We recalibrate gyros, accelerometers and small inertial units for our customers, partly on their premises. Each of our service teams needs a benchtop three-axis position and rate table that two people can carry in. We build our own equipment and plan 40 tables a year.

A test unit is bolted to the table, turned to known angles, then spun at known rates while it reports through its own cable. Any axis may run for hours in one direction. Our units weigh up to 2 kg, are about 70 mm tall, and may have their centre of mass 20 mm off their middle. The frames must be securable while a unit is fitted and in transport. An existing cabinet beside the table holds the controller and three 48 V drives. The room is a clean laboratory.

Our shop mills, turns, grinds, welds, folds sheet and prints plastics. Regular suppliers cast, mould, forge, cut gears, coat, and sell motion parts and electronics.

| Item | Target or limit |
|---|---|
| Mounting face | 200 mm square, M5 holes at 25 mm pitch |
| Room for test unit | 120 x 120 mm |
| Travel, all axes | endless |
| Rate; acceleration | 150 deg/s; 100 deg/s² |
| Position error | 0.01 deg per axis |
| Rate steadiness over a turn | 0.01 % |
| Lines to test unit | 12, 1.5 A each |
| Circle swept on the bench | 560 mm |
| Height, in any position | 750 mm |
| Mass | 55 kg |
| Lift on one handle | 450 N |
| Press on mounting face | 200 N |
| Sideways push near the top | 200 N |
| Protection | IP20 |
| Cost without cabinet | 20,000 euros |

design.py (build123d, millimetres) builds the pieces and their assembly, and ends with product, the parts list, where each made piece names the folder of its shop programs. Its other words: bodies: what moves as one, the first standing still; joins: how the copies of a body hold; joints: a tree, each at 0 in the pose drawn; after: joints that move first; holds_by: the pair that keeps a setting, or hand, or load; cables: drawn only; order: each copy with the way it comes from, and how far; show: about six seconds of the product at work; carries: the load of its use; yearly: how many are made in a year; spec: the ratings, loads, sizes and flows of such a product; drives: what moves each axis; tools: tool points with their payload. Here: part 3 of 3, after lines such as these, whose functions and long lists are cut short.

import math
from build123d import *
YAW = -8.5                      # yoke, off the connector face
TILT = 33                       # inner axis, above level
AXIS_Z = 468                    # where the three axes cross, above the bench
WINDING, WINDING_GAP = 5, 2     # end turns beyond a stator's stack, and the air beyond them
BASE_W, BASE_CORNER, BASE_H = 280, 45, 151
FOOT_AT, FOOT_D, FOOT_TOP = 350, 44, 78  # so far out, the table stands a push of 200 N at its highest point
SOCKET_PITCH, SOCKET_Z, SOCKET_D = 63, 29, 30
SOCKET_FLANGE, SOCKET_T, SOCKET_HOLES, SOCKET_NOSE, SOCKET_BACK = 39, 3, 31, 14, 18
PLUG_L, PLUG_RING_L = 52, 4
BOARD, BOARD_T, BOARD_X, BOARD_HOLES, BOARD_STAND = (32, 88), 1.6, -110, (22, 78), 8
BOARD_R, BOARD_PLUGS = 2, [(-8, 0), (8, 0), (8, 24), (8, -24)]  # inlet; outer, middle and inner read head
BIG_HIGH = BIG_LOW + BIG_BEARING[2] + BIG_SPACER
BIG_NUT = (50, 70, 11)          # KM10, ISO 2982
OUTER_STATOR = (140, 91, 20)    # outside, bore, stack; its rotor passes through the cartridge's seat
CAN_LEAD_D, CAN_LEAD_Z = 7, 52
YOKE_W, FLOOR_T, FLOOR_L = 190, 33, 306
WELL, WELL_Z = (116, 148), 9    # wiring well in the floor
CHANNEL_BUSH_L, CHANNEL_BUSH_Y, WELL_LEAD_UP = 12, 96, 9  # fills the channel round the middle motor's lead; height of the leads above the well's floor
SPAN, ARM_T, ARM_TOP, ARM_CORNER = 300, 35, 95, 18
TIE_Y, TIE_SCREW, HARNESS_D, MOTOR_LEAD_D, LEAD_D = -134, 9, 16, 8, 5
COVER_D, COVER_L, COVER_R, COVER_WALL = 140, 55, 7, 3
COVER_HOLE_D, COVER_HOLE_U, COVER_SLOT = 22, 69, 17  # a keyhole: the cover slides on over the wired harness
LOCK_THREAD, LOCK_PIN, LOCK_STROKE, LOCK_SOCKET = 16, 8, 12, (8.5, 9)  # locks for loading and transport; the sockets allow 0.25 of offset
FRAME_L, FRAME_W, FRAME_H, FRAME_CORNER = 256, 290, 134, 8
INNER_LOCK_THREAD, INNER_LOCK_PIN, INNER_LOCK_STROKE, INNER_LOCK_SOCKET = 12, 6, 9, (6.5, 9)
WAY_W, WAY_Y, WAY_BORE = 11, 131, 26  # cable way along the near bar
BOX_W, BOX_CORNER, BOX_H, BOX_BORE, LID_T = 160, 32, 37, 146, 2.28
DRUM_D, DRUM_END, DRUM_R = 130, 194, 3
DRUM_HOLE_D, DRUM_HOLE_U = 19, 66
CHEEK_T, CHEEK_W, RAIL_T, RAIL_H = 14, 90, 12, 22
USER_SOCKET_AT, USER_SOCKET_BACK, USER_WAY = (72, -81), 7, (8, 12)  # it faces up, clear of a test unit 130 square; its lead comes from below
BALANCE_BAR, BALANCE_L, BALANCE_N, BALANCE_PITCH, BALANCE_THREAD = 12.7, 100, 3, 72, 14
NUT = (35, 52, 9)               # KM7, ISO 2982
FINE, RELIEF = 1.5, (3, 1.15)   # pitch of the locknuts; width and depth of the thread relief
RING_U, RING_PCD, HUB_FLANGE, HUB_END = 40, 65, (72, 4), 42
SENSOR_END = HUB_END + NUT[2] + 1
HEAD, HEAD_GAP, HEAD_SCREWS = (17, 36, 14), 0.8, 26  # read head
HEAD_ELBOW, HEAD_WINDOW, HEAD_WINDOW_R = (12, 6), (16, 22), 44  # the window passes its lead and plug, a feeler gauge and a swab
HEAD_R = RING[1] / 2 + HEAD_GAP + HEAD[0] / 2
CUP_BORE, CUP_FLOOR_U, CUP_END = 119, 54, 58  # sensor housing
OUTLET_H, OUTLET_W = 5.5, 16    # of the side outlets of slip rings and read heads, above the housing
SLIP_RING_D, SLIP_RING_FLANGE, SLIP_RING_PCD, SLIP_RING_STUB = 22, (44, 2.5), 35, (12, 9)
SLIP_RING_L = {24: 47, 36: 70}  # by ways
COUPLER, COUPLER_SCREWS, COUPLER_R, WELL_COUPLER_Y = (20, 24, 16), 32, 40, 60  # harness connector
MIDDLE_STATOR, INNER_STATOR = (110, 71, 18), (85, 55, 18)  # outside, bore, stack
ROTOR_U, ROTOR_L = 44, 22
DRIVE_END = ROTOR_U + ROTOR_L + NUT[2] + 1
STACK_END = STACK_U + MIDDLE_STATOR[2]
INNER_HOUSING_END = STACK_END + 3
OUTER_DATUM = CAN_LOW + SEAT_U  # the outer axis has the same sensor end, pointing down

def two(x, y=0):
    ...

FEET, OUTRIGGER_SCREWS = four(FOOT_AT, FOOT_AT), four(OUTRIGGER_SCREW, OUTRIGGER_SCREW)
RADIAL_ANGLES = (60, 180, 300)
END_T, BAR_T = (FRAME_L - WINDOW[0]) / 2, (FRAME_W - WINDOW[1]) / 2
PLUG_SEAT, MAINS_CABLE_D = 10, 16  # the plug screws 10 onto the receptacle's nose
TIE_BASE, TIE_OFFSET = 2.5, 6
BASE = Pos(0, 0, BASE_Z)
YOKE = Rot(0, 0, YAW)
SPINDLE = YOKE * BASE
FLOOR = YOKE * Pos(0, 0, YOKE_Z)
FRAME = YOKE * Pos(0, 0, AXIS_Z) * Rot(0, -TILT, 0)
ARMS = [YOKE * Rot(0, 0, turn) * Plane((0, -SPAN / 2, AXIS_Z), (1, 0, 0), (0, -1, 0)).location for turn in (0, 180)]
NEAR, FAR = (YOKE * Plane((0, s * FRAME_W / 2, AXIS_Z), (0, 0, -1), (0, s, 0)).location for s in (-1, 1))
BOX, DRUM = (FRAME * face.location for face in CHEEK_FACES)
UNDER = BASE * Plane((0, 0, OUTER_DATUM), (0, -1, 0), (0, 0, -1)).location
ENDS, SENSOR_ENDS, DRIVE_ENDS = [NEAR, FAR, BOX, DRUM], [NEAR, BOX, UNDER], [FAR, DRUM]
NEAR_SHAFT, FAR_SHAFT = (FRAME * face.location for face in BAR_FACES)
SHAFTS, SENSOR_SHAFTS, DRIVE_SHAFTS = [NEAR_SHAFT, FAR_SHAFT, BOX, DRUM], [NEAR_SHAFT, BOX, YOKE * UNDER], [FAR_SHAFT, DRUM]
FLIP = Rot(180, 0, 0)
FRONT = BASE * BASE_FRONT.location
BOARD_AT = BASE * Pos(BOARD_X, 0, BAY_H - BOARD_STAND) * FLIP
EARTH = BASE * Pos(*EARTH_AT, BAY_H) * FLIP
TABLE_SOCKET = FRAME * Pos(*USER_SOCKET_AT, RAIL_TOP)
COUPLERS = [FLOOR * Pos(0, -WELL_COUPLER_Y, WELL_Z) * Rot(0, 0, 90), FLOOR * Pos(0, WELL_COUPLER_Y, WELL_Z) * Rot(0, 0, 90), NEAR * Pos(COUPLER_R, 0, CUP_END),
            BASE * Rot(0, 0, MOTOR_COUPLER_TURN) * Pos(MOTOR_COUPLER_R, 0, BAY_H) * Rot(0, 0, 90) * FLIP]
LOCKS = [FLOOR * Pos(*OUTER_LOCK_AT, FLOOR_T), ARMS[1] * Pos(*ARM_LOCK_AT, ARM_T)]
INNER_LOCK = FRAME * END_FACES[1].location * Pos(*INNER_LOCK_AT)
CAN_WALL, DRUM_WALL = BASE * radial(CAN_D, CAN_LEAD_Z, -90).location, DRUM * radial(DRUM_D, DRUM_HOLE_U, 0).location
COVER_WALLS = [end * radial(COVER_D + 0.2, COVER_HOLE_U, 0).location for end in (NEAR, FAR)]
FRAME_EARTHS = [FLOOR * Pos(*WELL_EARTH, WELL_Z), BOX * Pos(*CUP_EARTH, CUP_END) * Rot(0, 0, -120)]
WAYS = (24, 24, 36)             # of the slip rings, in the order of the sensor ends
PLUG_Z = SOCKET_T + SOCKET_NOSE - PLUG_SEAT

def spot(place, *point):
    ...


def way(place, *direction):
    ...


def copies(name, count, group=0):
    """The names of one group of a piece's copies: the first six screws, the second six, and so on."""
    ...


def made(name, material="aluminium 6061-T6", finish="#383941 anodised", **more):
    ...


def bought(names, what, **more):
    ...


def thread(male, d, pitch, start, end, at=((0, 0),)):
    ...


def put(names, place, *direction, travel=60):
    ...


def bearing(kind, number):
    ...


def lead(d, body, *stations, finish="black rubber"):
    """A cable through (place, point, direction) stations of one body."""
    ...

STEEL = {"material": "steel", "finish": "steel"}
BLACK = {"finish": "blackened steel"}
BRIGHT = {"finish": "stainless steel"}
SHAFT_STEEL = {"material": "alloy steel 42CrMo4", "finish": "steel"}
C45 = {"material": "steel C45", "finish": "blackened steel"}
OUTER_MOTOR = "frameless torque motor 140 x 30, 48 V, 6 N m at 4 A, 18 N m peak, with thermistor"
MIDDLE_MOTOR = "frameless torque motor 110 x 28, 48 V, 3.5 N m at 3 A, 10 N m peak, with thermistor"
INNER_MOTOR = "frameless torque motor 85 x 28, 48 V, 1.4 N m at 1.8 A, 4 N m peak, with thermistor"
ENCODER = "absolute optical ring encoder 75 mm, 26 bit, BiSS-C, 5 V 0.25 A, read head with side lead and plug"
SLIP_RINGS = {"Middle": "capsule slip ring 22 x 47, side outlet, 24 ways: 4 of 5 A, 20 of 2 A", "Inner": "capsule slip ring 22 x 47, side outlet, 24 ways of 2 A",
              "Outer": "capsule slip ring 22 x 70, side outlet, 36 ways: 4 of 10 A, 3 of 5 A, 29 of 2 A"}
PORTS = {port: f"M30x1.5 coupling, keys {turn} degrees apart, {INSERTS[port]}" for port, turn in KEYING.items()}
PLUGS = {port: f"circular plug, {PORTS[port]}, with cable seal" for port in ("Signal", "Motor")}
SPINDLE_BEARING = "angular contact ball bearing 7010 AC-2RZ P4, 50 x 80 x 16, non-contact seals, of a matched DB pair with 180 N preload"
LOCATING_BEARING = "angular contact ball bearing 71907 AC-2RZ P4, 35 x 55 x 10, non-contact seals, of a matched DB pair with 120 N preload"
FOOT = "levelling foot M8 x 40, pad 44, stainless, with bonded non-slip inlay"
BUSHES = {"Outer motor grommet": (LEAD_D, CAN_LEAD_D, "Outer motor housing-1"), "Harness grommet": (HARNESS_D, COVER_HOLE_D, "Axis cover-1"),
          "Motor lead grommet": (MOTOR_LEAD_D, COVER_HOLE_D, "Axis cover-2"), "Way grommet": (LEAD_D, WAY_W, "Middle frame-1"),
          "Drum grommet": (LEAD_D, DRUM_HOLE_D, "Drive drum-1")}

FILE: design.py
LOCK = "long-thread indexing plunger M16x1.5, hardened pin 8, stroke 12, with rest position"
SMALL_LOCK = "long-thread indexing plunger M12x1.5, hardened pin 6, stroke 9, with rest position"

# the frames are milled from stress-relieved plate, 6061-T651
pieces = {
    **made("Upper outrigger"), **made("Lower outrigger"),
    **made("Base housing"), **made("Base deck"), **made("Bottom cover", "aluminium 5052-H32"), **made("Label plate", "aluminium 5052-H32", "#17171a anodised"),
    **made("Signal board", "FR4", "green plastic"),
    **made("Outer spindle", **SHAFT_STEEL), **made("Outer cartridge", **C45), **made("Outer bearing cap", **C45),
    **made("Spindle spacer", **SHAFT_STEEL), **made("Cartridge spacer", **SHAFT_STEEL), **made("Rotor clamp", finish="aluminium"),
    **made("Outer motor housing", finish="aluminium"),
    **made("Yoke floor"), **made("Well cover", "aluminium 5052-H32"), **made("Sensor arm"), **made("Motor arm"), **made("Axis cover"),
    **made("Sensor trunnion", **SHAFT_STEEL), **made("Drive trunnion", **SHAFT_STEEL), **made("Bearing cartridge", **C45), **made("Bearing cap", **C45),
    **made("Inner spacer", **SHAFT_STEEL), **made("Outer spacer", **SHAFT_STEEL), **made("Rotor spacer", **SHAFT_STEEL),
    **made("Encoder hub", "stainless steel 303", "stainless steel"), **made("Sensor housing", finish="aluminium"),
    **made("Middle motor housing", finish="aluminium"), **made("Inner motor housing", finish="aluminium"),
    **made("Middle frame"), **made("Encoder box"), **made("Box lid", "aluminium 5052-H32"), **made("Drive drum"),
    **made("Trim weight", "brass C360", "brass"), **made("Balance weight", "brass C360", "brass"), **made("Inner frame"), **made("Payload table"),

    **bought("Outer stator", OUTER_MOTOR, material="steel", finish="copper", grams=1150), **bought("Outer rotor", OUTER_MOTOR, **STEEL, grams=560),
    **bought("Middle stator", MIDDLE_MOTOR, material="steel", finish="copper", grams=680), **bought("Middle rotor", MIDDLE_MOTOR, **STEEL, grams=300),
    **bought("Inner stator", INNER_MOTOR, material="steel", finish="copper", grams=400), **bought("Inner rotor", INNER_MOTOR, **STEEL, grams=170),
    **bought("Spindle bearing outer ring", SPINDLE_BEARING, **STEEL, grams=160),
    **bought("Spindle bearing inner ring", SPINDLE_BEARING, **STEEL, grams=100),
    **bought("Locating bearing outer ring", LOCATING_BEARING, **STEEL, grams=47),
    **bought("Locating bearing inner ring", LOCATING_BEARING, **STEEL, grams=28),
    **bought("Floating bearing outer ring", "ball bearing 61907-2Z P5, 35 x 55 x 10", **STEEL, grams=50),
    **bought("Floating bearing inner ring", "ball bearing 61907-2Z P5, 35 x 55 x 10", **STEEL, grams=30),
    **bought("Wave spring", "crest-to-crest wave spring 54 x 49, free length 19, 110 N at 13.5", material="spring steel", finish="steel", grams=9),
    **bought("Spindle locknut", "prevailing-torque bearing locknut, size KM10, M50x1.5", **STEEL, grams=140, threads=thread(False, BIG_NUT[0], FINE, 0, BIG_NUT[2])),
    **bought("Hub locknut, Rotor locknut", "prevailing-torque bearing locknut, size KM7, M35x1.5", **STEEL, grams=70, threads=thread(False, NUT[0], FINE, 0, NUT[2])),
    **bought("Key", "parallel key DIN 6885 A 6x6x16", **STEEL, grams=4),
    **bought("Encoder ring", ENCODER, material="stainless steel", **BRIGHT, grams=140),
    **bought("Read head", ENCODER, material="aluminium", finish="black plastic", grams=18, threads=thread(False, 3, 0.5, 0, -8, two(HEAD_SCREWS / 2))),
    **{f"{axis} slip ring": {"bought": what, "material": "PC", "finish": "black plastic", "grams": 45} for axis, what in SLIP_RINGS.items()},
    **{f"{axis} slip ring rotor": {"bought": what, "material": "PC", "finish": "black plastic", "grams": 10} for axis, what in SLIP_RINGS.items()},
    **bought("Drive bush", "rubber bush 12 x 23 x 6", material="rubber NBR", finish="black rubber", grams=3),
    **bought("Shaft plug", "rubber plug 20 x 8", material="rubber NBR", finish="black rubber", grams=3),
    **bought("Channel bush", "split rubber block 20 x 18.5 x 12, lead 8", material="rubber EPDM", finish="black rubber", grams=5),
    **bought("Grommet", "split cable grommet 28 x 12, two leads of 5", material="rubber EPDM", finish="black rubber", grams=2),
    **{name: {"bought": f"split rubber cable bush, lead {d}, hole {hole}", "material": "rubber EPDM", "finish": "black rubber", "grams": 1}
       for name, (d, hole, _) in BUSHES.items()},
    **bought("Harness connector", "Micro-D plug and socket on a bracket, 37 ways of 3 A, screws 32 apart", material="aluminium", finish="nickel", grams=18),
    **bought("Flat connector", "micro strip plug and socket on a bracket, keyed, 1.27 pitch, 34 ways of 3 A, screws 32 apart", material="PBT-GF30", finish="black plastic", grams=6),
    **bought("Table socket", "circular flange socket MIL-DTL-38999, shell 11, 13 ways, keyed", material="aluminium", finish="nickel", grams=12),
    **{f"{port} receptacle": {"bought": f"circular flange receptacle, flange 39, {what}", "material": "zinc", "finish": "#2c2d33 paint", "grams": 55,
                              "threads": thread(True, SOCKET_D, FINE, SOCKET_T, SOCKET_T + SOCKET_NOSE)} for port, what in PORTS.items()},
    **{f"{port} plug": {"bought": what, "material": "PA6-GF30", "finish": "#1b1b1e plastic", "grams": 60, "threads": thread(False, SOCKET_D, FINE, 0, PLUG_SEAT)}
       for port, what in PLUGS.items()},
    **{f"{port} plug ring": {"bought": what, "material": "silicone", "finish": "#e2643c plastic", "grams": 2} for port, what in PLUGS.items()},
    **bought("Dust cap", "dust cap M30x1.5", material="PP", finish="#b9bdcc plastic", grams=8, threads=thread(False, SOCKET_D, FINE, 0, PLUG_SEAT)),
    **bought("Levelling foot", FOOT, material="stainless steel", **BRIGHT, grams=120, threads=thread(True, 8, 1.25, 38, FOOT_TOP)),
    **bought("Foot pad", FOOT, material="rubber NBR", finish="black rubber", grams=3),
    **bought("Handle", "aluminium bridge handle, 132 centres, for M6 screws from above", material="aluminium", finish="#141416 paint", grams=105),
    **bought("Lock sleeve", LOCK, material="stainless steel", **BRIGHT, grams=50, threads=thread(True, LOCK_THREAD, FINE, 0, -FLOOR_T)),
    **bought("Lock pin", LOCK, material="stainless steel", finish="black plastic", grams=32),
    **bought("Inner lock sleeve", SMALL_LOCK, material="stainless steel", **BRIGHT, grams=22, threads=thread(True, INNER_LOCK_THREAD, FINE, 0, 1 - END_T)),
    **bought("Inner lock pin", SMALL_LOCK, material="stainless steel", finish="black plastic", grams=16),
    **bought("Harness tie", "screw-mount cable tie 100 x 3.6", material="PA6", finish="white plastic", grams=1),
    **bought("Motor lead tie", "screw-mount cable tie 100 x 3.6, drawn tighter", material="PA6", finish="white plastic", grams=1),
    **bought("Standoff", "hexagon standoff M3 x 8, male and female", material="brass", finish="brass", grams=2,
             threads=thread(True, 3, 0.5, 0, -6) + thread(False, 3, 0.5, BOARD_STAND, BOARD_STAND - 6)),
    **bought("Earth lug", "ring terminal M4, 1.5 mm2", material="copper", finish="tin", grams=1),
    **bought("Frame earth lug", "ring terminal M3, 1.5 mm2", material="copper", finish="tin", grams=1),

    **bought("Foot nut", "ISO4032 M8", **BRIGHT), **bought("Foot washer", "ISO7089 M8", **BRIGHT),
    **bought("Deck dowel, Trunnion dowel, Table dowel", "ISO2338 4x12"), **bought("Spindle dowel", "ISO2338 6x16"), **bought("Arm dowel", "ISO2338 6x20"),
    **bought("Sensor housing dowel, Outer motor dowel", "ISO2338 4x10"), **bought("Read head dowel", "ISO2338 3x8"),
    **bought("Read head diamond pin", "diamond locating pin 3 x 8, hardened and ground, press shank, head 2.98 with lands of 0.8", **STEEL, grams=0.4),
    **bought("Board screw, Connector screw, Slip ring screw", "ISO7380 M3x6"), **bought("Read head screw", "ISO7380 M3x10", **BRIGHT),
    **bought("Well screw, Tie screw, Table socket screw", "ISO7380 M3x8"), **bought("Receptacle screw", "ISO7380 M3x8", **BRIGHT),
    **bought("Frame earth screw", "ISO7380 M3x5"),
    **bought("Bottom screw, Earth screw, Lid screw", "ISO7380 M4x8", **BRIGHT), **bought("Cover screw", "ISO10642 M3x8", **BLACK),
    **bought("Ring screw", "ISO4762 M3x10"), **bought("Table screw, Weight screw, Middle trunnion screw, Inner trunnion screw", "ISO4762 M4x12"),
    **bought("Deck screw, Cartridge screw", "ISO4762 M4x16", **BLACK),
    **bought("Inner motor screw", "ISO4762 M4x35"), **bought("Sensor housing screw", "ISO4762 M4x40"), **bought("Middle motor screw", "ISO4762 M4x45"),
    **bought("Box screw, Outer motor screw", "ISO4762 M5x12", **BRIGHT), **bought("Outer cap screw", "ISO4762 M5x20"), **bought("Balance screw", "ISO4762 M5x50"),
    **bought("Spindle screw", "ISO4762 M6x16"), **bought("Handle screw", "ISO4762 M6x20"), **bought("Arm screw, Outrigger screw", "ISO4762 M8x40"),
}
for name, start, end in (("Sensor trunnion", HUB_END + 2, SENSOR_END), ("Drive trunnion", ROTOR_U + ROTOR_L + 2, DRIVE_END)):
    pieces[name]["threads"] = thread(True, NUT[0], FINE, start, end)

AXES = ("Middle", "Inner", "Outer")


def fixed_end(k):
    """Cartridge, cap and screws of the near, far, box or drum end."""
    return [f"Bearing cartridge-{k + 1}", f"Bearing cap-{k + 1}", *copies("Cartridge screw", 6, k)]


def head_pins(k):
    return [f"Read head dowel-{k + 1}", f"Read head diamond pin-{k + 1}"]


def fixed_sensor(k):
    return [f"Sensor housing-{k + 1}", f"Read head-{k + 1}", f"{AXES[k]} slip ring-1", *copies("Sensor housing screw", 4, k),
            *copies("Sensor housing dowel", 2, k), *head_pins(k), *copies("Read head screw", 2, k), *copies("Slip ring screw", 3, k)]


def turning_sensor(k):
    return [f"Encoder hub-{k + 1}", f"Hub locknut-{k + 1}", f"Encoder ring-{k + 1}", f"{AXES[k]} slip ring rotor-1", f"Drive bush-{k + 1}", *copies("Ring screw", 6, k)]


def fixed_side(k):
    """What stands still round the middle (0) or inner (1) axis."""
    return [*fixed_end(2 * k), *fixed_end(2 * k + 1), *fixed_sensor(k), *copies("Locating bearing outer ring", 2, k), f"Outer spacer-{k + 1}",
            f"Floating bearing outer ring-{k + 1}", f"Wave spring-{k + 1}", f"{AXES[k]} stator-1", f"{AXES[k]} motor housing-1", *copies(f"{AXES[k]} motor screw", 4)]


def turning_side(k):
    return [f"Sensor trunnion-{k + 1}", f"Drive trunnion-{k + 1}", *copies("Trunnion dowel", 2, k), *copies(f"{AXES[k]} trunnion screw", 12), *turning_sensor(k),
            *copies("Locating bearing inner ring", 2, k), f"Inner spacer-{k + 1}", f"Floating bearing inner ring-{k + 1}", f"Rotor spacer-{k + 1}",
            f"Key-{k + 1}", f"{AXES[k]} rotor-1", f"Rotor locknut-{k + 1}", f"Shaft plug-{k + 1}"]


def hub_steps(k):
    return [put(f"Encoder hub-{k + 1}", SENSOR_ENDS[k]), put(f"Hub locknut-{k + 1}", SENSOR_ENDS[k])]


def sensor_steps(k):
    """Encoder and slip ring go onto a shaft's end."""
    end, n = SENSOR_ENDS[k], k + 1
    return [put(f"Encoder ring-{n}", end), put(copies("Ring screw", 6, k), end), put(f"Drive bush-{n}", end, travel=90), put(copies("Sensor housing dowel", 2, k), end),
            {"group": f"sensor housing {n}", "steps": [{"put": [f"Sensor housing-{n}"]}, put(head_pins(k), end, 0, 0, -1),
                                                       put(f"Read head-{n}", end, 0, 0, -1), put(copies("Read head screw", 2, k), end)]},
            put(f"@sensor housing {n}", end, travel=80), put(copies("Sensor housing screw", 4, k), end),
            put([f"{AXES[k]} slip ring-1", f"{AXES[k]} slip ring rotor-1"], end, travel=90), put(copies("Slip ring screw", 3, k), end)]


def trunnion_steps(name, k, side):
    """A trunnion takes its dowel on the bench; its pilot holds it in the frame while the screws go in."""
    j = 2 * k + side
    return [{"group": f"trunnion {j + 1}", "steps": [{"put": [f"{name}-{k + 1}"]}, put(f"Trunnion dowel-{j + 1}", ENDS[j], 0, 0, -1)]},
            put(f"@trunnion {j + 1}", ENDS[j]), put(copies(f"{AXES[k]} trunnion screw", 6, side), ENDS[j], travel=90)]


def axis_steps(k):
    """The frame is held between its bearing places, and all enters from outside. The rotor comes after the stator: it is on its shaft 12 before the magnets meet the iron."""
    sensor, drive, axis, n = ENDS[2 * k], ENDS[2 * k + 1], AXES[k], k + 1
    caps = lambda j: [put(f"Bearing cap-{j + 1}", ENDS[j]), put(copies("Cartridge screw", 6, j), ENDS[j])]
    return [*trunnion_steps("Sensor trunnion", k, 0), *trunnion_steps("Drive trunnion", k, 1),
            put(f"Bearing cartridge-{2 * k + 1}", sensor), put(bearing("Locating", 2 * k + 1), sensor),
            put([f"Inner spacer-{n}", f"Outer spacer-{n}"], sensor), put(bearing("Locating", 2 * k + 2), sensor), *caps(2 * k), *hub_steps(k),
            put(f"Bearing cartridge-{2 * k + 2}", drive, travel=80), put(bearing("Floating", n), drive, travel=80),
            put([f"Wave spring-{n}", f"Rotor spacer-{n}"], drive, travel=80), *caps(2 * k + 1), put(f"Key-{n}", DRIVE_SHAFTS[k], 1, 0, 0, travel=10),
            {"group": f"{axis} motor", "steps": [{"put": [f"{axis} motor housing-1"]}, put(f"{axis} stator-1", drive, 0, 0, 1 - 2 * k)]},
            put(f"@{axis} motor", drive), put(copies(f"{axis} motor screw", 4), drive), put(f"{axis} rotor-1", drive), put(f"Rotor locknut-{n}", drive), put(f"Shaft plug-{n}", drive), *sensor_steps(k)]


def cover_steps(name, k, end):
    return [put(name, end), *[put(f"Cover screw-{3 * k + j + 1}", end * Rot(0, 0, angle), 1, 0, 0, travel=40) for j, angle in enumerate(RADIAL_ANGLES)]]


LOW = BASE * FLIP
order = [
    {"put": ["Base housing-1"]},
    put([f"{port} receptacle-1" for port in PORTS], FRONT), put(copies("Receptacle screw", 12), FRONT), put(copies("Label plate", 3), FRONT),
    put(copies("Standoff", 4), LOW, travel=100), put("Signal board-1", LOW, travel=100), put(copies("Board screw", 4), LOW, travel=100),
    put("Earth lug-1", LOW, travel=100), put("Earth screw-1", LOW, travel=100),
    put("Harness connector-4", LOW, travel=100), put(copies("Connector screw", 2, 3), LOW, travel=100), put(copies("Outer motor dowel", 2), LOW, travel=100),
    {"group": "Outer motor", "steps": [{"put": ["Outer motor housing-1"]}, put("Outer stator-1", BASE), put("Outer motor grommet-1", CAN_WALL, travel=20)]},
    put("@Outer motor", LOW, travel=100), put(copies("Outer motor screw", 8), LOW, travel=100),
    # the bare spindle takes its dowel first, with its flange on the anvil, so that no pressing force passes a bearing
    {"group": "dowelled spindle", "steps": [{"put": ["Outer spindle-1"]}, put("Spindle dowel-1", BASE)]},

    # the spindle is built and preloaded on the bench, where a hook spanner reaches its nut; its cartridge is 24 deep in the base before the rotor meets the stator
    {"group": "spindle", "steps": [
        {"put": ["Outer cartridge-1"]}, put(bearing("Spindle", 1), BASE, travel=80), put(["Spindle spacer-1", "Cartridge spacer-1"], BASE),
        put(bearing("Spindle", 2), BASE), put("Outer bearing cap-1", BASE), put("@dowelled spindle", BASE, travel=160), put("Spindle locknut-1", LOW, travel=110),
        put("Key-3", SPINDLE, 1, 0, 0, travel=10), put("Outer rotor-1", LOW, travel=100), put("Rotor clamp-1", LOW), *hub_steps(2)]},
    put("@spindle", BASE, travel=160), put(copies("Outer cap screw", 6), BASE), *sensor_steps(2),
    put("Flat connector-2", LOW), put(copies("Connector screw", 2, 5), LOW), put("Bottom cover-1", LOW), put(copies("Bottom screw", 8), LOW),
    put("Upper outrigger-1", LOW), put("Lower outrigger-1", LOW), put(copies("Outrigger screw", 4), LOW),
    *[put([f"Levelling foot-{k + 1}", f"Foot pad-{k + 1}"], LOW) for k in range(len(FEET))], put(copies("Foot washer", 4), BASE), put(copies("Foot nut", 4), BASE),
    put(copies("Deck dowel", 2), BASE), put("Base deck-1", BASE), put(copies("Deck screw", 8), BASE),
    {"group": "yoke", "steps": [
        {"put": ["Yoke floor-1"]}, put(copies("Arm dowel", 4), BASE), put(["Sensor arm-1", "Motor arm-1"], BASE), put(copies("Arm screw", 8), LOW),
        put(copies("Handle", 2), BASE), put(copies("Handle screw", 4), BASE),
        put(copies("Harness connector", 2), BASE), put(copies("Connector screw", 4), BASE), put("Frame earth lug-1", BASE), put("Frame earth screw-1", BASE),
        *[put([f"Lock sleeve-{k + 1}", f"Lock pin-{k + 1}"], lock) for k, lock in enumerate(LOCKS)]]},
    put("@yoke", BASE), put(copies("Spindle screw", 8), BASE), put("Channel bush-1", BASE), put("Well cover-1", BASE), put(copies("Well screw", 4), BASE),
    {"group": "middle frame", "steps": [
        {"put": ["Middle frame-1"]}, put("Trim weight-1", FAR), put(copies("Weight screw", 2), FAR), put(["Inner lock sleeve-1", "Inner lock pin-1"], INNER_LOCK)]},
    put("@middle frame", BASE, travel=300), *axis_steps(0),
    put("Harness connector-3", NEAR), put(copies("Connector screw", 2, 2), NEAR),
    {"group": "inner frame", "steps": [
        {"put": ["Inner frame-1"]}, put("Table socket-1", FRAME), put(copies("Table socket screw", 4), FRAME),
        *[put(copies("Balance weight", 2, k), FRAME) for k in range(BALANCE_N)], put(copies("Balance screw", 4), FRAME), put(copies("Table dowel", 2), FRAME, 0, 0, -1),
        put("Payload table-1", FRAME, 0, 0, -1), put(copies("Table screw", 8), FRAME, 0, 0, -1)]},
    put("@inner frame", FRAME, travel=200), *axis_steps(1),
    put("Flat connector-1", BOX), put(copies("Connector screw", 2, 4), BOX), put("Frame earth lug-2", BOX), put("Frame earth screw-2", BOX),
    put("Encoder box-1", BOX), put(copies("Box screw", 4), BOX), put("Grommet-1", BOX), put("Box lid-1", BOX), put(copies("Lid screw", 8), BOX),
    put("Way grommet-1", DRUM), *cover_steps("Drive drum-1", 2, DRUM), put("Drum grommet-1", DRUM_WALL, travel=20),
    put("Harness tie-1", NEAR), put("Tie screw-1", NEAR), put("Motor lead tie-1", FAR), put("Tie screw-2", FAR),
    *cover_steps("Axis cover-1", 0, NEAR), *cover_steps("Axis cover-2", 1, FAR),
    put("Harness grommet-1", COVER_WALLS[0], travel=20), put("Motor lead grommet-1", COVER_WALLS[1], travel=20),
    *[put([f"{port} plug-1", f"{port} plug ring-1"], FRONT) for port in PLUGS], put("Dust cap-1", FRONT),
]

# The cabinet (220 V 50 Hz, with filter and breaker) is left out. Its latching stop button brakes the axes and then cuts all three drives.
# Rail 48 V, 9 A (26 A peak), from the cabinet's three drives, by the motor plug (a 13 A pin and 1.5 mm2 for each phase):
#   outer motor   4 A, 12 A peak, and thermistor: motor receptacle, connector in the bay (four pins a phase), lead to the stator
#   middle motor  3 A, 9 A peak, and thermistor: flat connector in the base, outer slip ring (10 A ways), connector in the well (three pins a phase in each), lead up the motor arm
#   inner motor   1.8 A, 5 A peak, and thermistor: flat connector in the base, outer slip ring (5 A ways), harness (two pins a phase), middle slip ring (5 A ways), lead to the drum
# Rail 5 V, 0.75 A, from the cabinet's motion board, by the signal plug and the signal board (fuse 1.5 A, clamp diode):
#   outer read head   BiSS input 1: board J2
#   middle read head  BiSS input 2: board J3, outer slip ring, harness, connector on the sensor housing
#   inner read head   BiSS input 3: board J4, outer slip ring, harness, middle slip ring, flat connector in the box
# User lines, 12 of 2 A: user receptacle, all three slip rings with a connector before each, socket on the inner frame.
# Earth: motor receptacle, lug on the base, and through the slip rings to the lugs on yoke and middle frame and to the table socket's shell.
# Ways in use: outer ring 35 of 36, middle 24 of 24, inner 13 of 24. There are no brakes and no fans: the frames are balanced, and stay where they stop.
# The leads of the rings' rotors are threaded first and then latched into their plugs; the slack that lets a ring be drawn out is left off
X, Y, Z = (1, 0, 0), (0, 1, 0), (0, 0, 1)
NX, NY, NZ = (-1, 0, 0), (0, -1, 0), (0, 0, -1)
BENCH = Location()
PINS_Y, PLUG_END_Y = SOCKET_BACK - BASE_W / 2, -BASE_W / 2 - PLUG_Z - PLUG_L
LEAD_U = CUP_END + 3            # leads leave the slip rings and read heads sideways, at this height
LEAD_Z = OUTER_DATUM - LEAD_U
WELL_LEAD_Z = WELL_Z + WELL_LEAD_UP
STUB_END = [CUP_END - SLIP_RING_L[ways] - SLIP_RING_STUB[1] for ways in WAYS]
BOX_LEAD_X = FRAME_L / 2 + BOX_H - 5
COUPLER_IN, COUPLER_OUT = COUPLER_R - COUPLER[0] / 2, COUPLER_R + COUPLER[0] / 2
HEAD_LEAD = (HEAD_ELBOW[0] / 2, HEAD_R, LEAD_U + 0.3)
cables = [
    # to the cabinet: signal, motor
    lead(MAINS_CABLE_D, "base", (BASE, (-SOCKET_PITCH, PLUG_END_Y, SOCKET_Z), NY), (BENCH, (-57, -262, 75), (0.1, -1, -0.42)),
         (BENCH, (-50, -330, 32), (0.1, -1, -0.62)), (BENCH, (-44, -420, 8), NY), finish="#26262b rubber"),
    lead(MAINS_CABLE_D, "base", (BASE, (0, PLUG_END_Y, SOCKET_Z), NY), (BENCH, (20, -262, 76), (0.5, -1, -0.42)),
         (BENCH, (52, -330, 33), (0.42, -1, -0.62)), (BENCH, (76, -420, 8), (0.2, -1, 0)), finish="#26262b rubber"),
    # in the base: outer stator to its connector and on to the motor receptacle; earth
    lead(LEAD_D, "base", (BASE, (0, 3.5 - OUTER_STATOR[0] / 2, CAN_LEAD_Z), NY), (BASE, (0, -80, CAN_LEAD_Z), NY), (BASE, (-32, -110, 64), (-1, 0, 0.3)),
         (COUPLERS[3], (COUPLER[0] / 2, 0, COUPLER[2] / 2), NX), finish="orange rubber"),
    lead(LEAD_D, "base", (COUPLERS[3], (-COUPLER[0] / 2, 0, COUPLER[2] / 2), NX), (BASE, (-106, -66, 58), NZ), (BASE, (-88, -75, 42), (1, -0.5, 0)),
         (BASE, (-28, -92, 38), (1, -0.2, 0)), (BASE, (-4, PINS_Y, SOCKET_Z + 6), NY), finish="orange rubber"),
    lead(2.5, "base", (EARTH, (-14, 0, 2), NX), (BASE, (14, -100, 62), NZ), (BASE, (10, -104, 42), (-0.1, -0.6, -1)), (BASE, (8, PINS_Y, SOCKET_Z), NY), finish="#9ab828 rubber"),
    # its flat connector to motor and user receptacle
    lead(5, "base", (UNDER, (COUPLER_OUT, 4, LEAD_U), X), (BASE, (-3, -72, LEAD_Z), NY), (BASE, (0, PINS_Y, SOCKET_Z - 6), NY), finish="orange rubber"),
    lead(5, "base", (UNDER, (COUPLER_OUT, -6, LEAD_U), X), (BASE, (24, -76, LEAD_Z + 3), (1, -0.7, 0.3)), (BASE, (SOCKET_PITCH, PINS_Y, SOCKET_Z), NY), finish="grey rubber"),
    # signal receptacle, outer slip ring and outer read head to the board
    lead(6, "base", (BASE, (-SOCKET_PITCH, PINS_Y, SOCKET_Z), Y), (BASE, (-85, -70, SOCKET_Z), (-0.7, 1, 0)), (BASE, (-118, -28, 33), (-0.3, 1, 0.4)),
         (BOARD_AT, (*BOARD_PLUGS[0], BOARD_T), NZ), finish="blue rubber"),
    lead(4, "base", (UNDER, (-3, OUTLET_W / 2, LEAD_U + 1.5), (-0.3, 1, 0)), (BASE, (-48, 22, LEAD_Z), (-1, 0.1, 0)), (BASE, (-88, 12, 8), (-0.7, -0.7, 0.2)),
         (BASE, (-104, -22, 34), (0, -0.3, 1)), (BOARD_AT, (*BOARD_PLUGS[2], BOARD_T), NZ), finish="blue rubber"),
    lead(4, "base", (UNDER, (-8, OUTLET_W / 2, LEAD_U + 1.5), (-0.4, 1, 0)), (BASE, (-48, 28, LEAD_Z), (-1, 0.1, 0)), (BASE, (-78, 28, LEAD_Z + 2), (-1, 0, 0.2)),
         (BASE, (-102, 24, 35), Z), (BOARD_AT, (*BOARD_PLUGS[3], BOARD_T), NZ), finish="blue rubber"),
    lead(3, "base", (UNDER, HEAD_LEAD, X), (BASE, (-64, -26, LEAD_Z), NX), (BASE, (-88, -12, 26), (-0.5, 0.5, 1)),
         (BOARD_AT, (*BOARD_PLUGS[1], BOARD_T), NZ), finish="blue rubber"),
    # up the spindle to the two connectors in the yoke's well
    *[lead(d, "yoke", (SPINDLE, (0, s * 2, OUTER_DATUM - STUB_END[2]), Z), (SPINDLE, (0, s * 4, 110), Z), (FLOOR, (0, s * 4, -10), Z),
           (FLOOR, (0, s * 32, WELL_LEAD_Z), (0, s, 0)), (FLOOR, (0, s * (WELL_COUPLER_Y - COUPLER[0] / 2), WELL_LEAD_Z), (0, s, 0)), finish="grey rubber") for d, s in ((8, -1), (5, 1))],
    # the sleeved harness up the sensor arm, and the middle motor's lead up the other
    lead(HARNESS_D, "yoke", (FLOOR, (0, -WELL_COUPLER_Y - COUPLER[0] / 2, WELL_LEAD_Z), NY), (FLOOR, (0, -144, WELL_LEAD_Z), NY), (ARMS[0], (1, -171, ARM_T + 12), (0.08, 1, 0.05)),
         (ARMS[0], (TIE_OFFSET, TIE_Y, ARM_T + TIE_BASE + 0.5 + HARNESS_D / 2), (0.1, 1, 0)), (ARMS[0], (6, -102, ARM_T + 19), (-0.15, 1, 0.4)),
         (NEAR, (COVER_D / 2, 0, COVER_HOLE_U), NX), (NEAR, (COUPLER_R + COUPLER[0] / 2, 0, COVER_HOLE_U - 1), NX), finish="#2a2a31 rubber"),
    lead(MOTOR_LEAD_D, "yoke", (FLOOR, (0, WELL_COUPLER_Y + COUPLER[0] / 2, WELL_LEAD_Z), Y), (FLOOR, (0, 144, WELL_LEAD_Z), Y), (ARMS[1], (1, -171, ARM_T + 9), Y),
         (ARMS[1], (TIE_OFFSET, TIE_Y, ARM_T + TIE_BASE + 0.5 + MOTOR_LEAD_D / 2), Y), (FAR, (COVER_D / 2, 0, COVER_HOLE_U), NX),
         (FAR, (MIDDLE_STATOR[0] / 2 - 4.5, 0, STACK_END + WINDING + 3), (-1, 0, 0.2)), finish="#2a2a31 rubber"),
    # on the sensor housings: slip ring and read head to the connector beside them
    *[lead(5, body, (end, (SLIP_RING_FLANGE[0] / 2, 0, LEAD_U), X), (end, (COUPLER_IN, 0, LEAD_U), X), finish="grey rubber")
      for body, end in zip(("yoke", "middle frame", "base"), SENSOR_ENDS)],
    *[lead(3, body, (end, HEAD_LEAD, X), (end, (19, 30, LEAD_U), NY), (end, (COUPLER_IN, 10, LEAD_U), X), finish="blue rubber")
      for body, end in zip(("yoke", "middle frame"), SENSOR_ENDS)],
    # along the near bar: user lines and inner encoder to the box, inner motor to the drum
    lead(LEAD_D, "middle frame", (NEAR_SHAFT, (0, -2.7, STUB_END[0]), NZ), (FRAME, (22, -WAY_Y, -2.7), X), (FRAME, (FRAME_L / 2 + 2, -WAY_Y, -2.7), X),
         (FRAME, (BOX_LEAD_X, -100, -3), Y), (FRAME, (BOX_LEAD_X, -BOX_BORE / 2, -3), Y), (BOX, (COUPLER_OUT, 3, LEAD_U), NX)),
    lead(LEAD_D, "middle frame", (NEAR_SHAFT, (0, 2.7, STUB_END[0]), NZ), (FRAME, (22, -WAY_Y, 2.7), X), (FRAME, (FRAME_L / 2 + 2, -WAY_Y, 2.7), X),
         (FRAME, (BOX_LEAD_X, -100, 3), Y), (FRAME, (BOX_LEAD_X, -BOX_BORE / 2, 3), Y), (BOX, (COUPLER_OUT, -3, LEAD_U), NX)),
    lead(LEAD_D, "middle frame", (NEAR_SHAFT, (-2, 0, STUB_END[0]), NZ), (FRAME, (-22, -WAY_Y, 0), NX), (FRAME, (-FRAME_L / 2 - 2, -WAY_Y, 0), NX),
         (DRUM, (95, 0, DRUM_HOLE_U - 3), (-1, 0, 0.25)), (DRUM, (DRUM_D / 2 - 2, 0, DRUM_HOLE_U), (-1, 0, 0.1)),
         (DRUM, (48, 0, INNER_HOUSING_END + 4), (-1, 0, 0.35)), (DRUM, (INNER_STATOR[0] / 2 - 4.5, 0, STACK_END + WINDING + 4), NX)),
    # earth of the yoke and of the middle frame
    lead(2.5, "yoke", (COUPLERS[0], (COUPLER[0] / 2, -9, 4), X), (FLOOR, (18, -43, WELL_Z + 4), (1, -0.3, 0)), (FRAME_EARTHS[0], (-14, 0, 2), X), finish="#9ab828 rubber"),
    lead(2.5, "middle frame", (BOX, (COUPLER_IN, -10, LEAD_U), NX), (BOX, (16, -21, LEAD_U), (-1, -0.8, 0)), (FRAME_EARTHS[1], (-14, 0, 2), X), finish="#9ab828 rubber"),
    # user lines from the inner slip ring, down the cheek and under the pad to the table's socket
    lead(4, "inner frame", (BOX, (0, 0, STUB_END[1]), NZ), (FRAME, (96, 0, 0), NX), (FRAME, (82.5, -14, -4), (0, -1, -0.5)), (FRAME, (75, -42, -27), (-0.3, -1, -0.5)),
         (TABLE_SOCKET, (0, 13, 2.5 - RAIL_H), NY), (TABLE_SOCKET, (0, 0, -USER_SOCKET_BACK), Z), finish="grey rubber"),
]

product = {
    "name": "Three-axis position and rate table",
    "yearly": 40,
    "pieces": pieces,
    "bodies": {
        "base": ["Base housing-1"],
        "yoke": ["Yoke floor-1", "Sensor arm-1", "Motor arm-1", "Well cover-1", "Outer spindle-1", "Spindle spacer-1", "Spindle locknut-1", "Spindle dowel-1",
                 "Outer rotor-1", "Rotor clamp-1", "Key-3", "Harness tie-1", "Motor lead tie-1", "Harness grommet-1", "Motor lead grommet-1",
                 "Frame earth lug-1", "Frame earth screw-1", "Channel bush-1", *copies("Handle", 2), *copies("Handle screw", 4), *copies("Spindle bearing inner ring", 2), *copies("Spindle screw", 8),
                 *copies("Well screw", 4), *copies("Arm dowel", 4), *copies("Arm screw", 8), *copies("Axis cover", 2), *copies("Cover screw", 6),
                 *copies("Harness connector", 3), *copies("Connector screw", 6), *copies("Tie screw", 2), *copies("Lock sleeve", 2), *turning_sensor(2), *fixed_side(0)],
        "middle frame": ["Middle frame-1", "Encoder box-1", "Box lid-1", "Grommet-1", "Way grommet-1", "Drum grommet-1", "Drive drum-1", "Trim weight-1",
                         "Frame earth lug-2", "Frame earth screw-2", "Inner lock sleeve-1", "Flat connector-1", *copies("Connector screw", 2, 4), *copies("Box screw", 4), *copies("Lid screw", 8),
                         *copies("Cover screw", 3, 2), *copies("Weight screw", 2), *turning_side(0), *fixed_side(1)],
        "inner frame": ["Inner frame-1", "Payload table-1", "Table socket-1", *copies("Table dowel", 2), *copies("Table screw", 8), *copies("Table socket screw", 4),
                        *copies("Balance weight", 2 * BALANCE_N), *copies("Balance screw", 4), *turning_side(1)],
        "outer lock": ["Lock pin-1"],
        "middle lock": ["Lock pin-2"],
        "inner lock": ["Inner lock pin-1"],
    },
    "joins": [
        *[[f"{axis} stator-1", f"{axis} motor housing-1", "glue"] for axis in AXES],
        *[[label, "Base housing-1", "glue"] for label in copies("Label plate", 3)],
        *[[pin, "Base housing-1", "press"] for pin in copies("Deck dowel", 2) + copies("Outer motor dowel", 2)],
        ["Spindle dowel-1", "Outer spindle-1", "press"],
        ["Channel bush-1", "Yoke floor-1", "press"],
        *[[f"Shaft plug-{k}", f"Drive trunnion-{k}", "press"] for k in (1, 2)],
        *[[f"{name}-1", wall, "press"] for name, (_, _, wall) in BUSHES.items()],
        *[[pin, "Yoke floor-1", "press"] for pin in copies("Arm dowel", 4)],
        *[[pin, shaft, "press"] for pin, shaft in zip(copies("Trunnion dowel", 4), ("Sensor trunnion-1", "Drive trunnion-1", "Sensor trunnion-2", "Drive trunnion-2"))],
        *[[pin, "Inner frame-1", "press"] for pin in copies("Table dowel", 2)],
        *[[pin, seat, "press"] for k, seat in enumerate(("Sensor arm-1", "Middle frame-1", "Outer motor housing-1")) for pin in copies("Sensor housing dowel", 2, k)],
        *[[pin, f"Sensor housing-{k + 1}", "press"] for k in range(len(AXES)) for pin in head_pins(k)],
        *[[f"Drive bush-{k + 1}", other, "press"] for k, shaft in enumerate(("Sensor trunnion-1", "Sensor trunnion-2", "Outer spindle-1"))
          for other in (shaft, f"{AXES[k]} slip ring rotor-1")],
    ],
    "joints": [
        {"name": "outer", "type": "hinge", "on": "base", "moves": "yoke", "at": spot(BASE, 0, 0, BIG_HIGH), "axis": list(Z)},
        {"name": "middle", "type": "hinge", "on": "yoke", "moves": "middle frame", "at": [0, 0, AXIS_Z], "axis": way(YOKE, *Y)},
        {"name": "inner", "type": "hinge", "on": "middle frame", "moves": "inner frame", "at": [0, 0, AXIS_Z], "axis": way(FRAME, *X)},
        *[{"name": f"{axis} lock", "type": "slide", "on": "yoke", "moves": f"{axis} lock", "at": spot(LOCKS[k], 0, 0, 0), "axis": way(LOCKS[k], *NZ),
           "range": [0, LOCK_STROKE], "after": {axis: zero}, "holds_by": [f"Lock sleeve-{k + 1}", f"Lock pin-{k + 1}"]}
          for k, (axis, zero) in enumerate((("outer", -YAW), ("middle", TILT)))],
        {"name": "inner lock", "type": "slide", "on": "middle frame", "moves": "inner lock", "at": spot(INNER_LOCK, 0, 0, 0), "axis": way(INNER_LOCK, *NZ),
         "range": [0, INNER_LOCK_STROKE], "holds_by": ["Inner lock sleeve-1", "Inner lock pin-1"]},
    ],
    "drives": [
        {"joint": "outer", "by": ["Outer stator-1", "Outer rotor-1"], "rated": 6, "peak": 18, "speed": 150},
        {"joint": "middle", "by": ["Middle stator-1", "Middle rotor-1"], "rated": 3.5, "peak": 10, "speed": 150},
        {"joint": "inner", "by": ["Inner stator-1", "Inner rotor-1"], "rated": 1.4, "peak": 4, "speed": 150},
    ],
    "tools": [{"on": "Payload table-1", "at": [0, 0, AXIS_Z], "payload_kg": 2}],
    "carries": [{"on": ["Payload table-1"], "newtons": 20}],
    "cables": cables,
    "order": order,
    "show": [
        {"move": {"outer": 60, "middle": TILT}, "seconds": 1},
        {"move": {"inner": 180}, "seconds": 1.5},
        {"move": {"middle": TILT - 90, "inner": 270}, "seconds": 1},
        {"move": {"outer": 360, "middle": -360, "inner": 360}, "seconds": 2.8},
    ],
    "spec": {"grams": 50500, "volts": 48, "ip": 20, "loads": [
        {"on": "Handle-1", "newtons": 450, "way": list(Z)}, {"on": "Payload table-1", "newtons": 200, "way": way(FRAME, *NZ)},
        {"on": "Sensor arm-1", "newtons": 200, "way": way(YOKE, *Y), "at": spot(ARMS[0], 0, ARM_TOP - 10, ARM_T)}]},
}
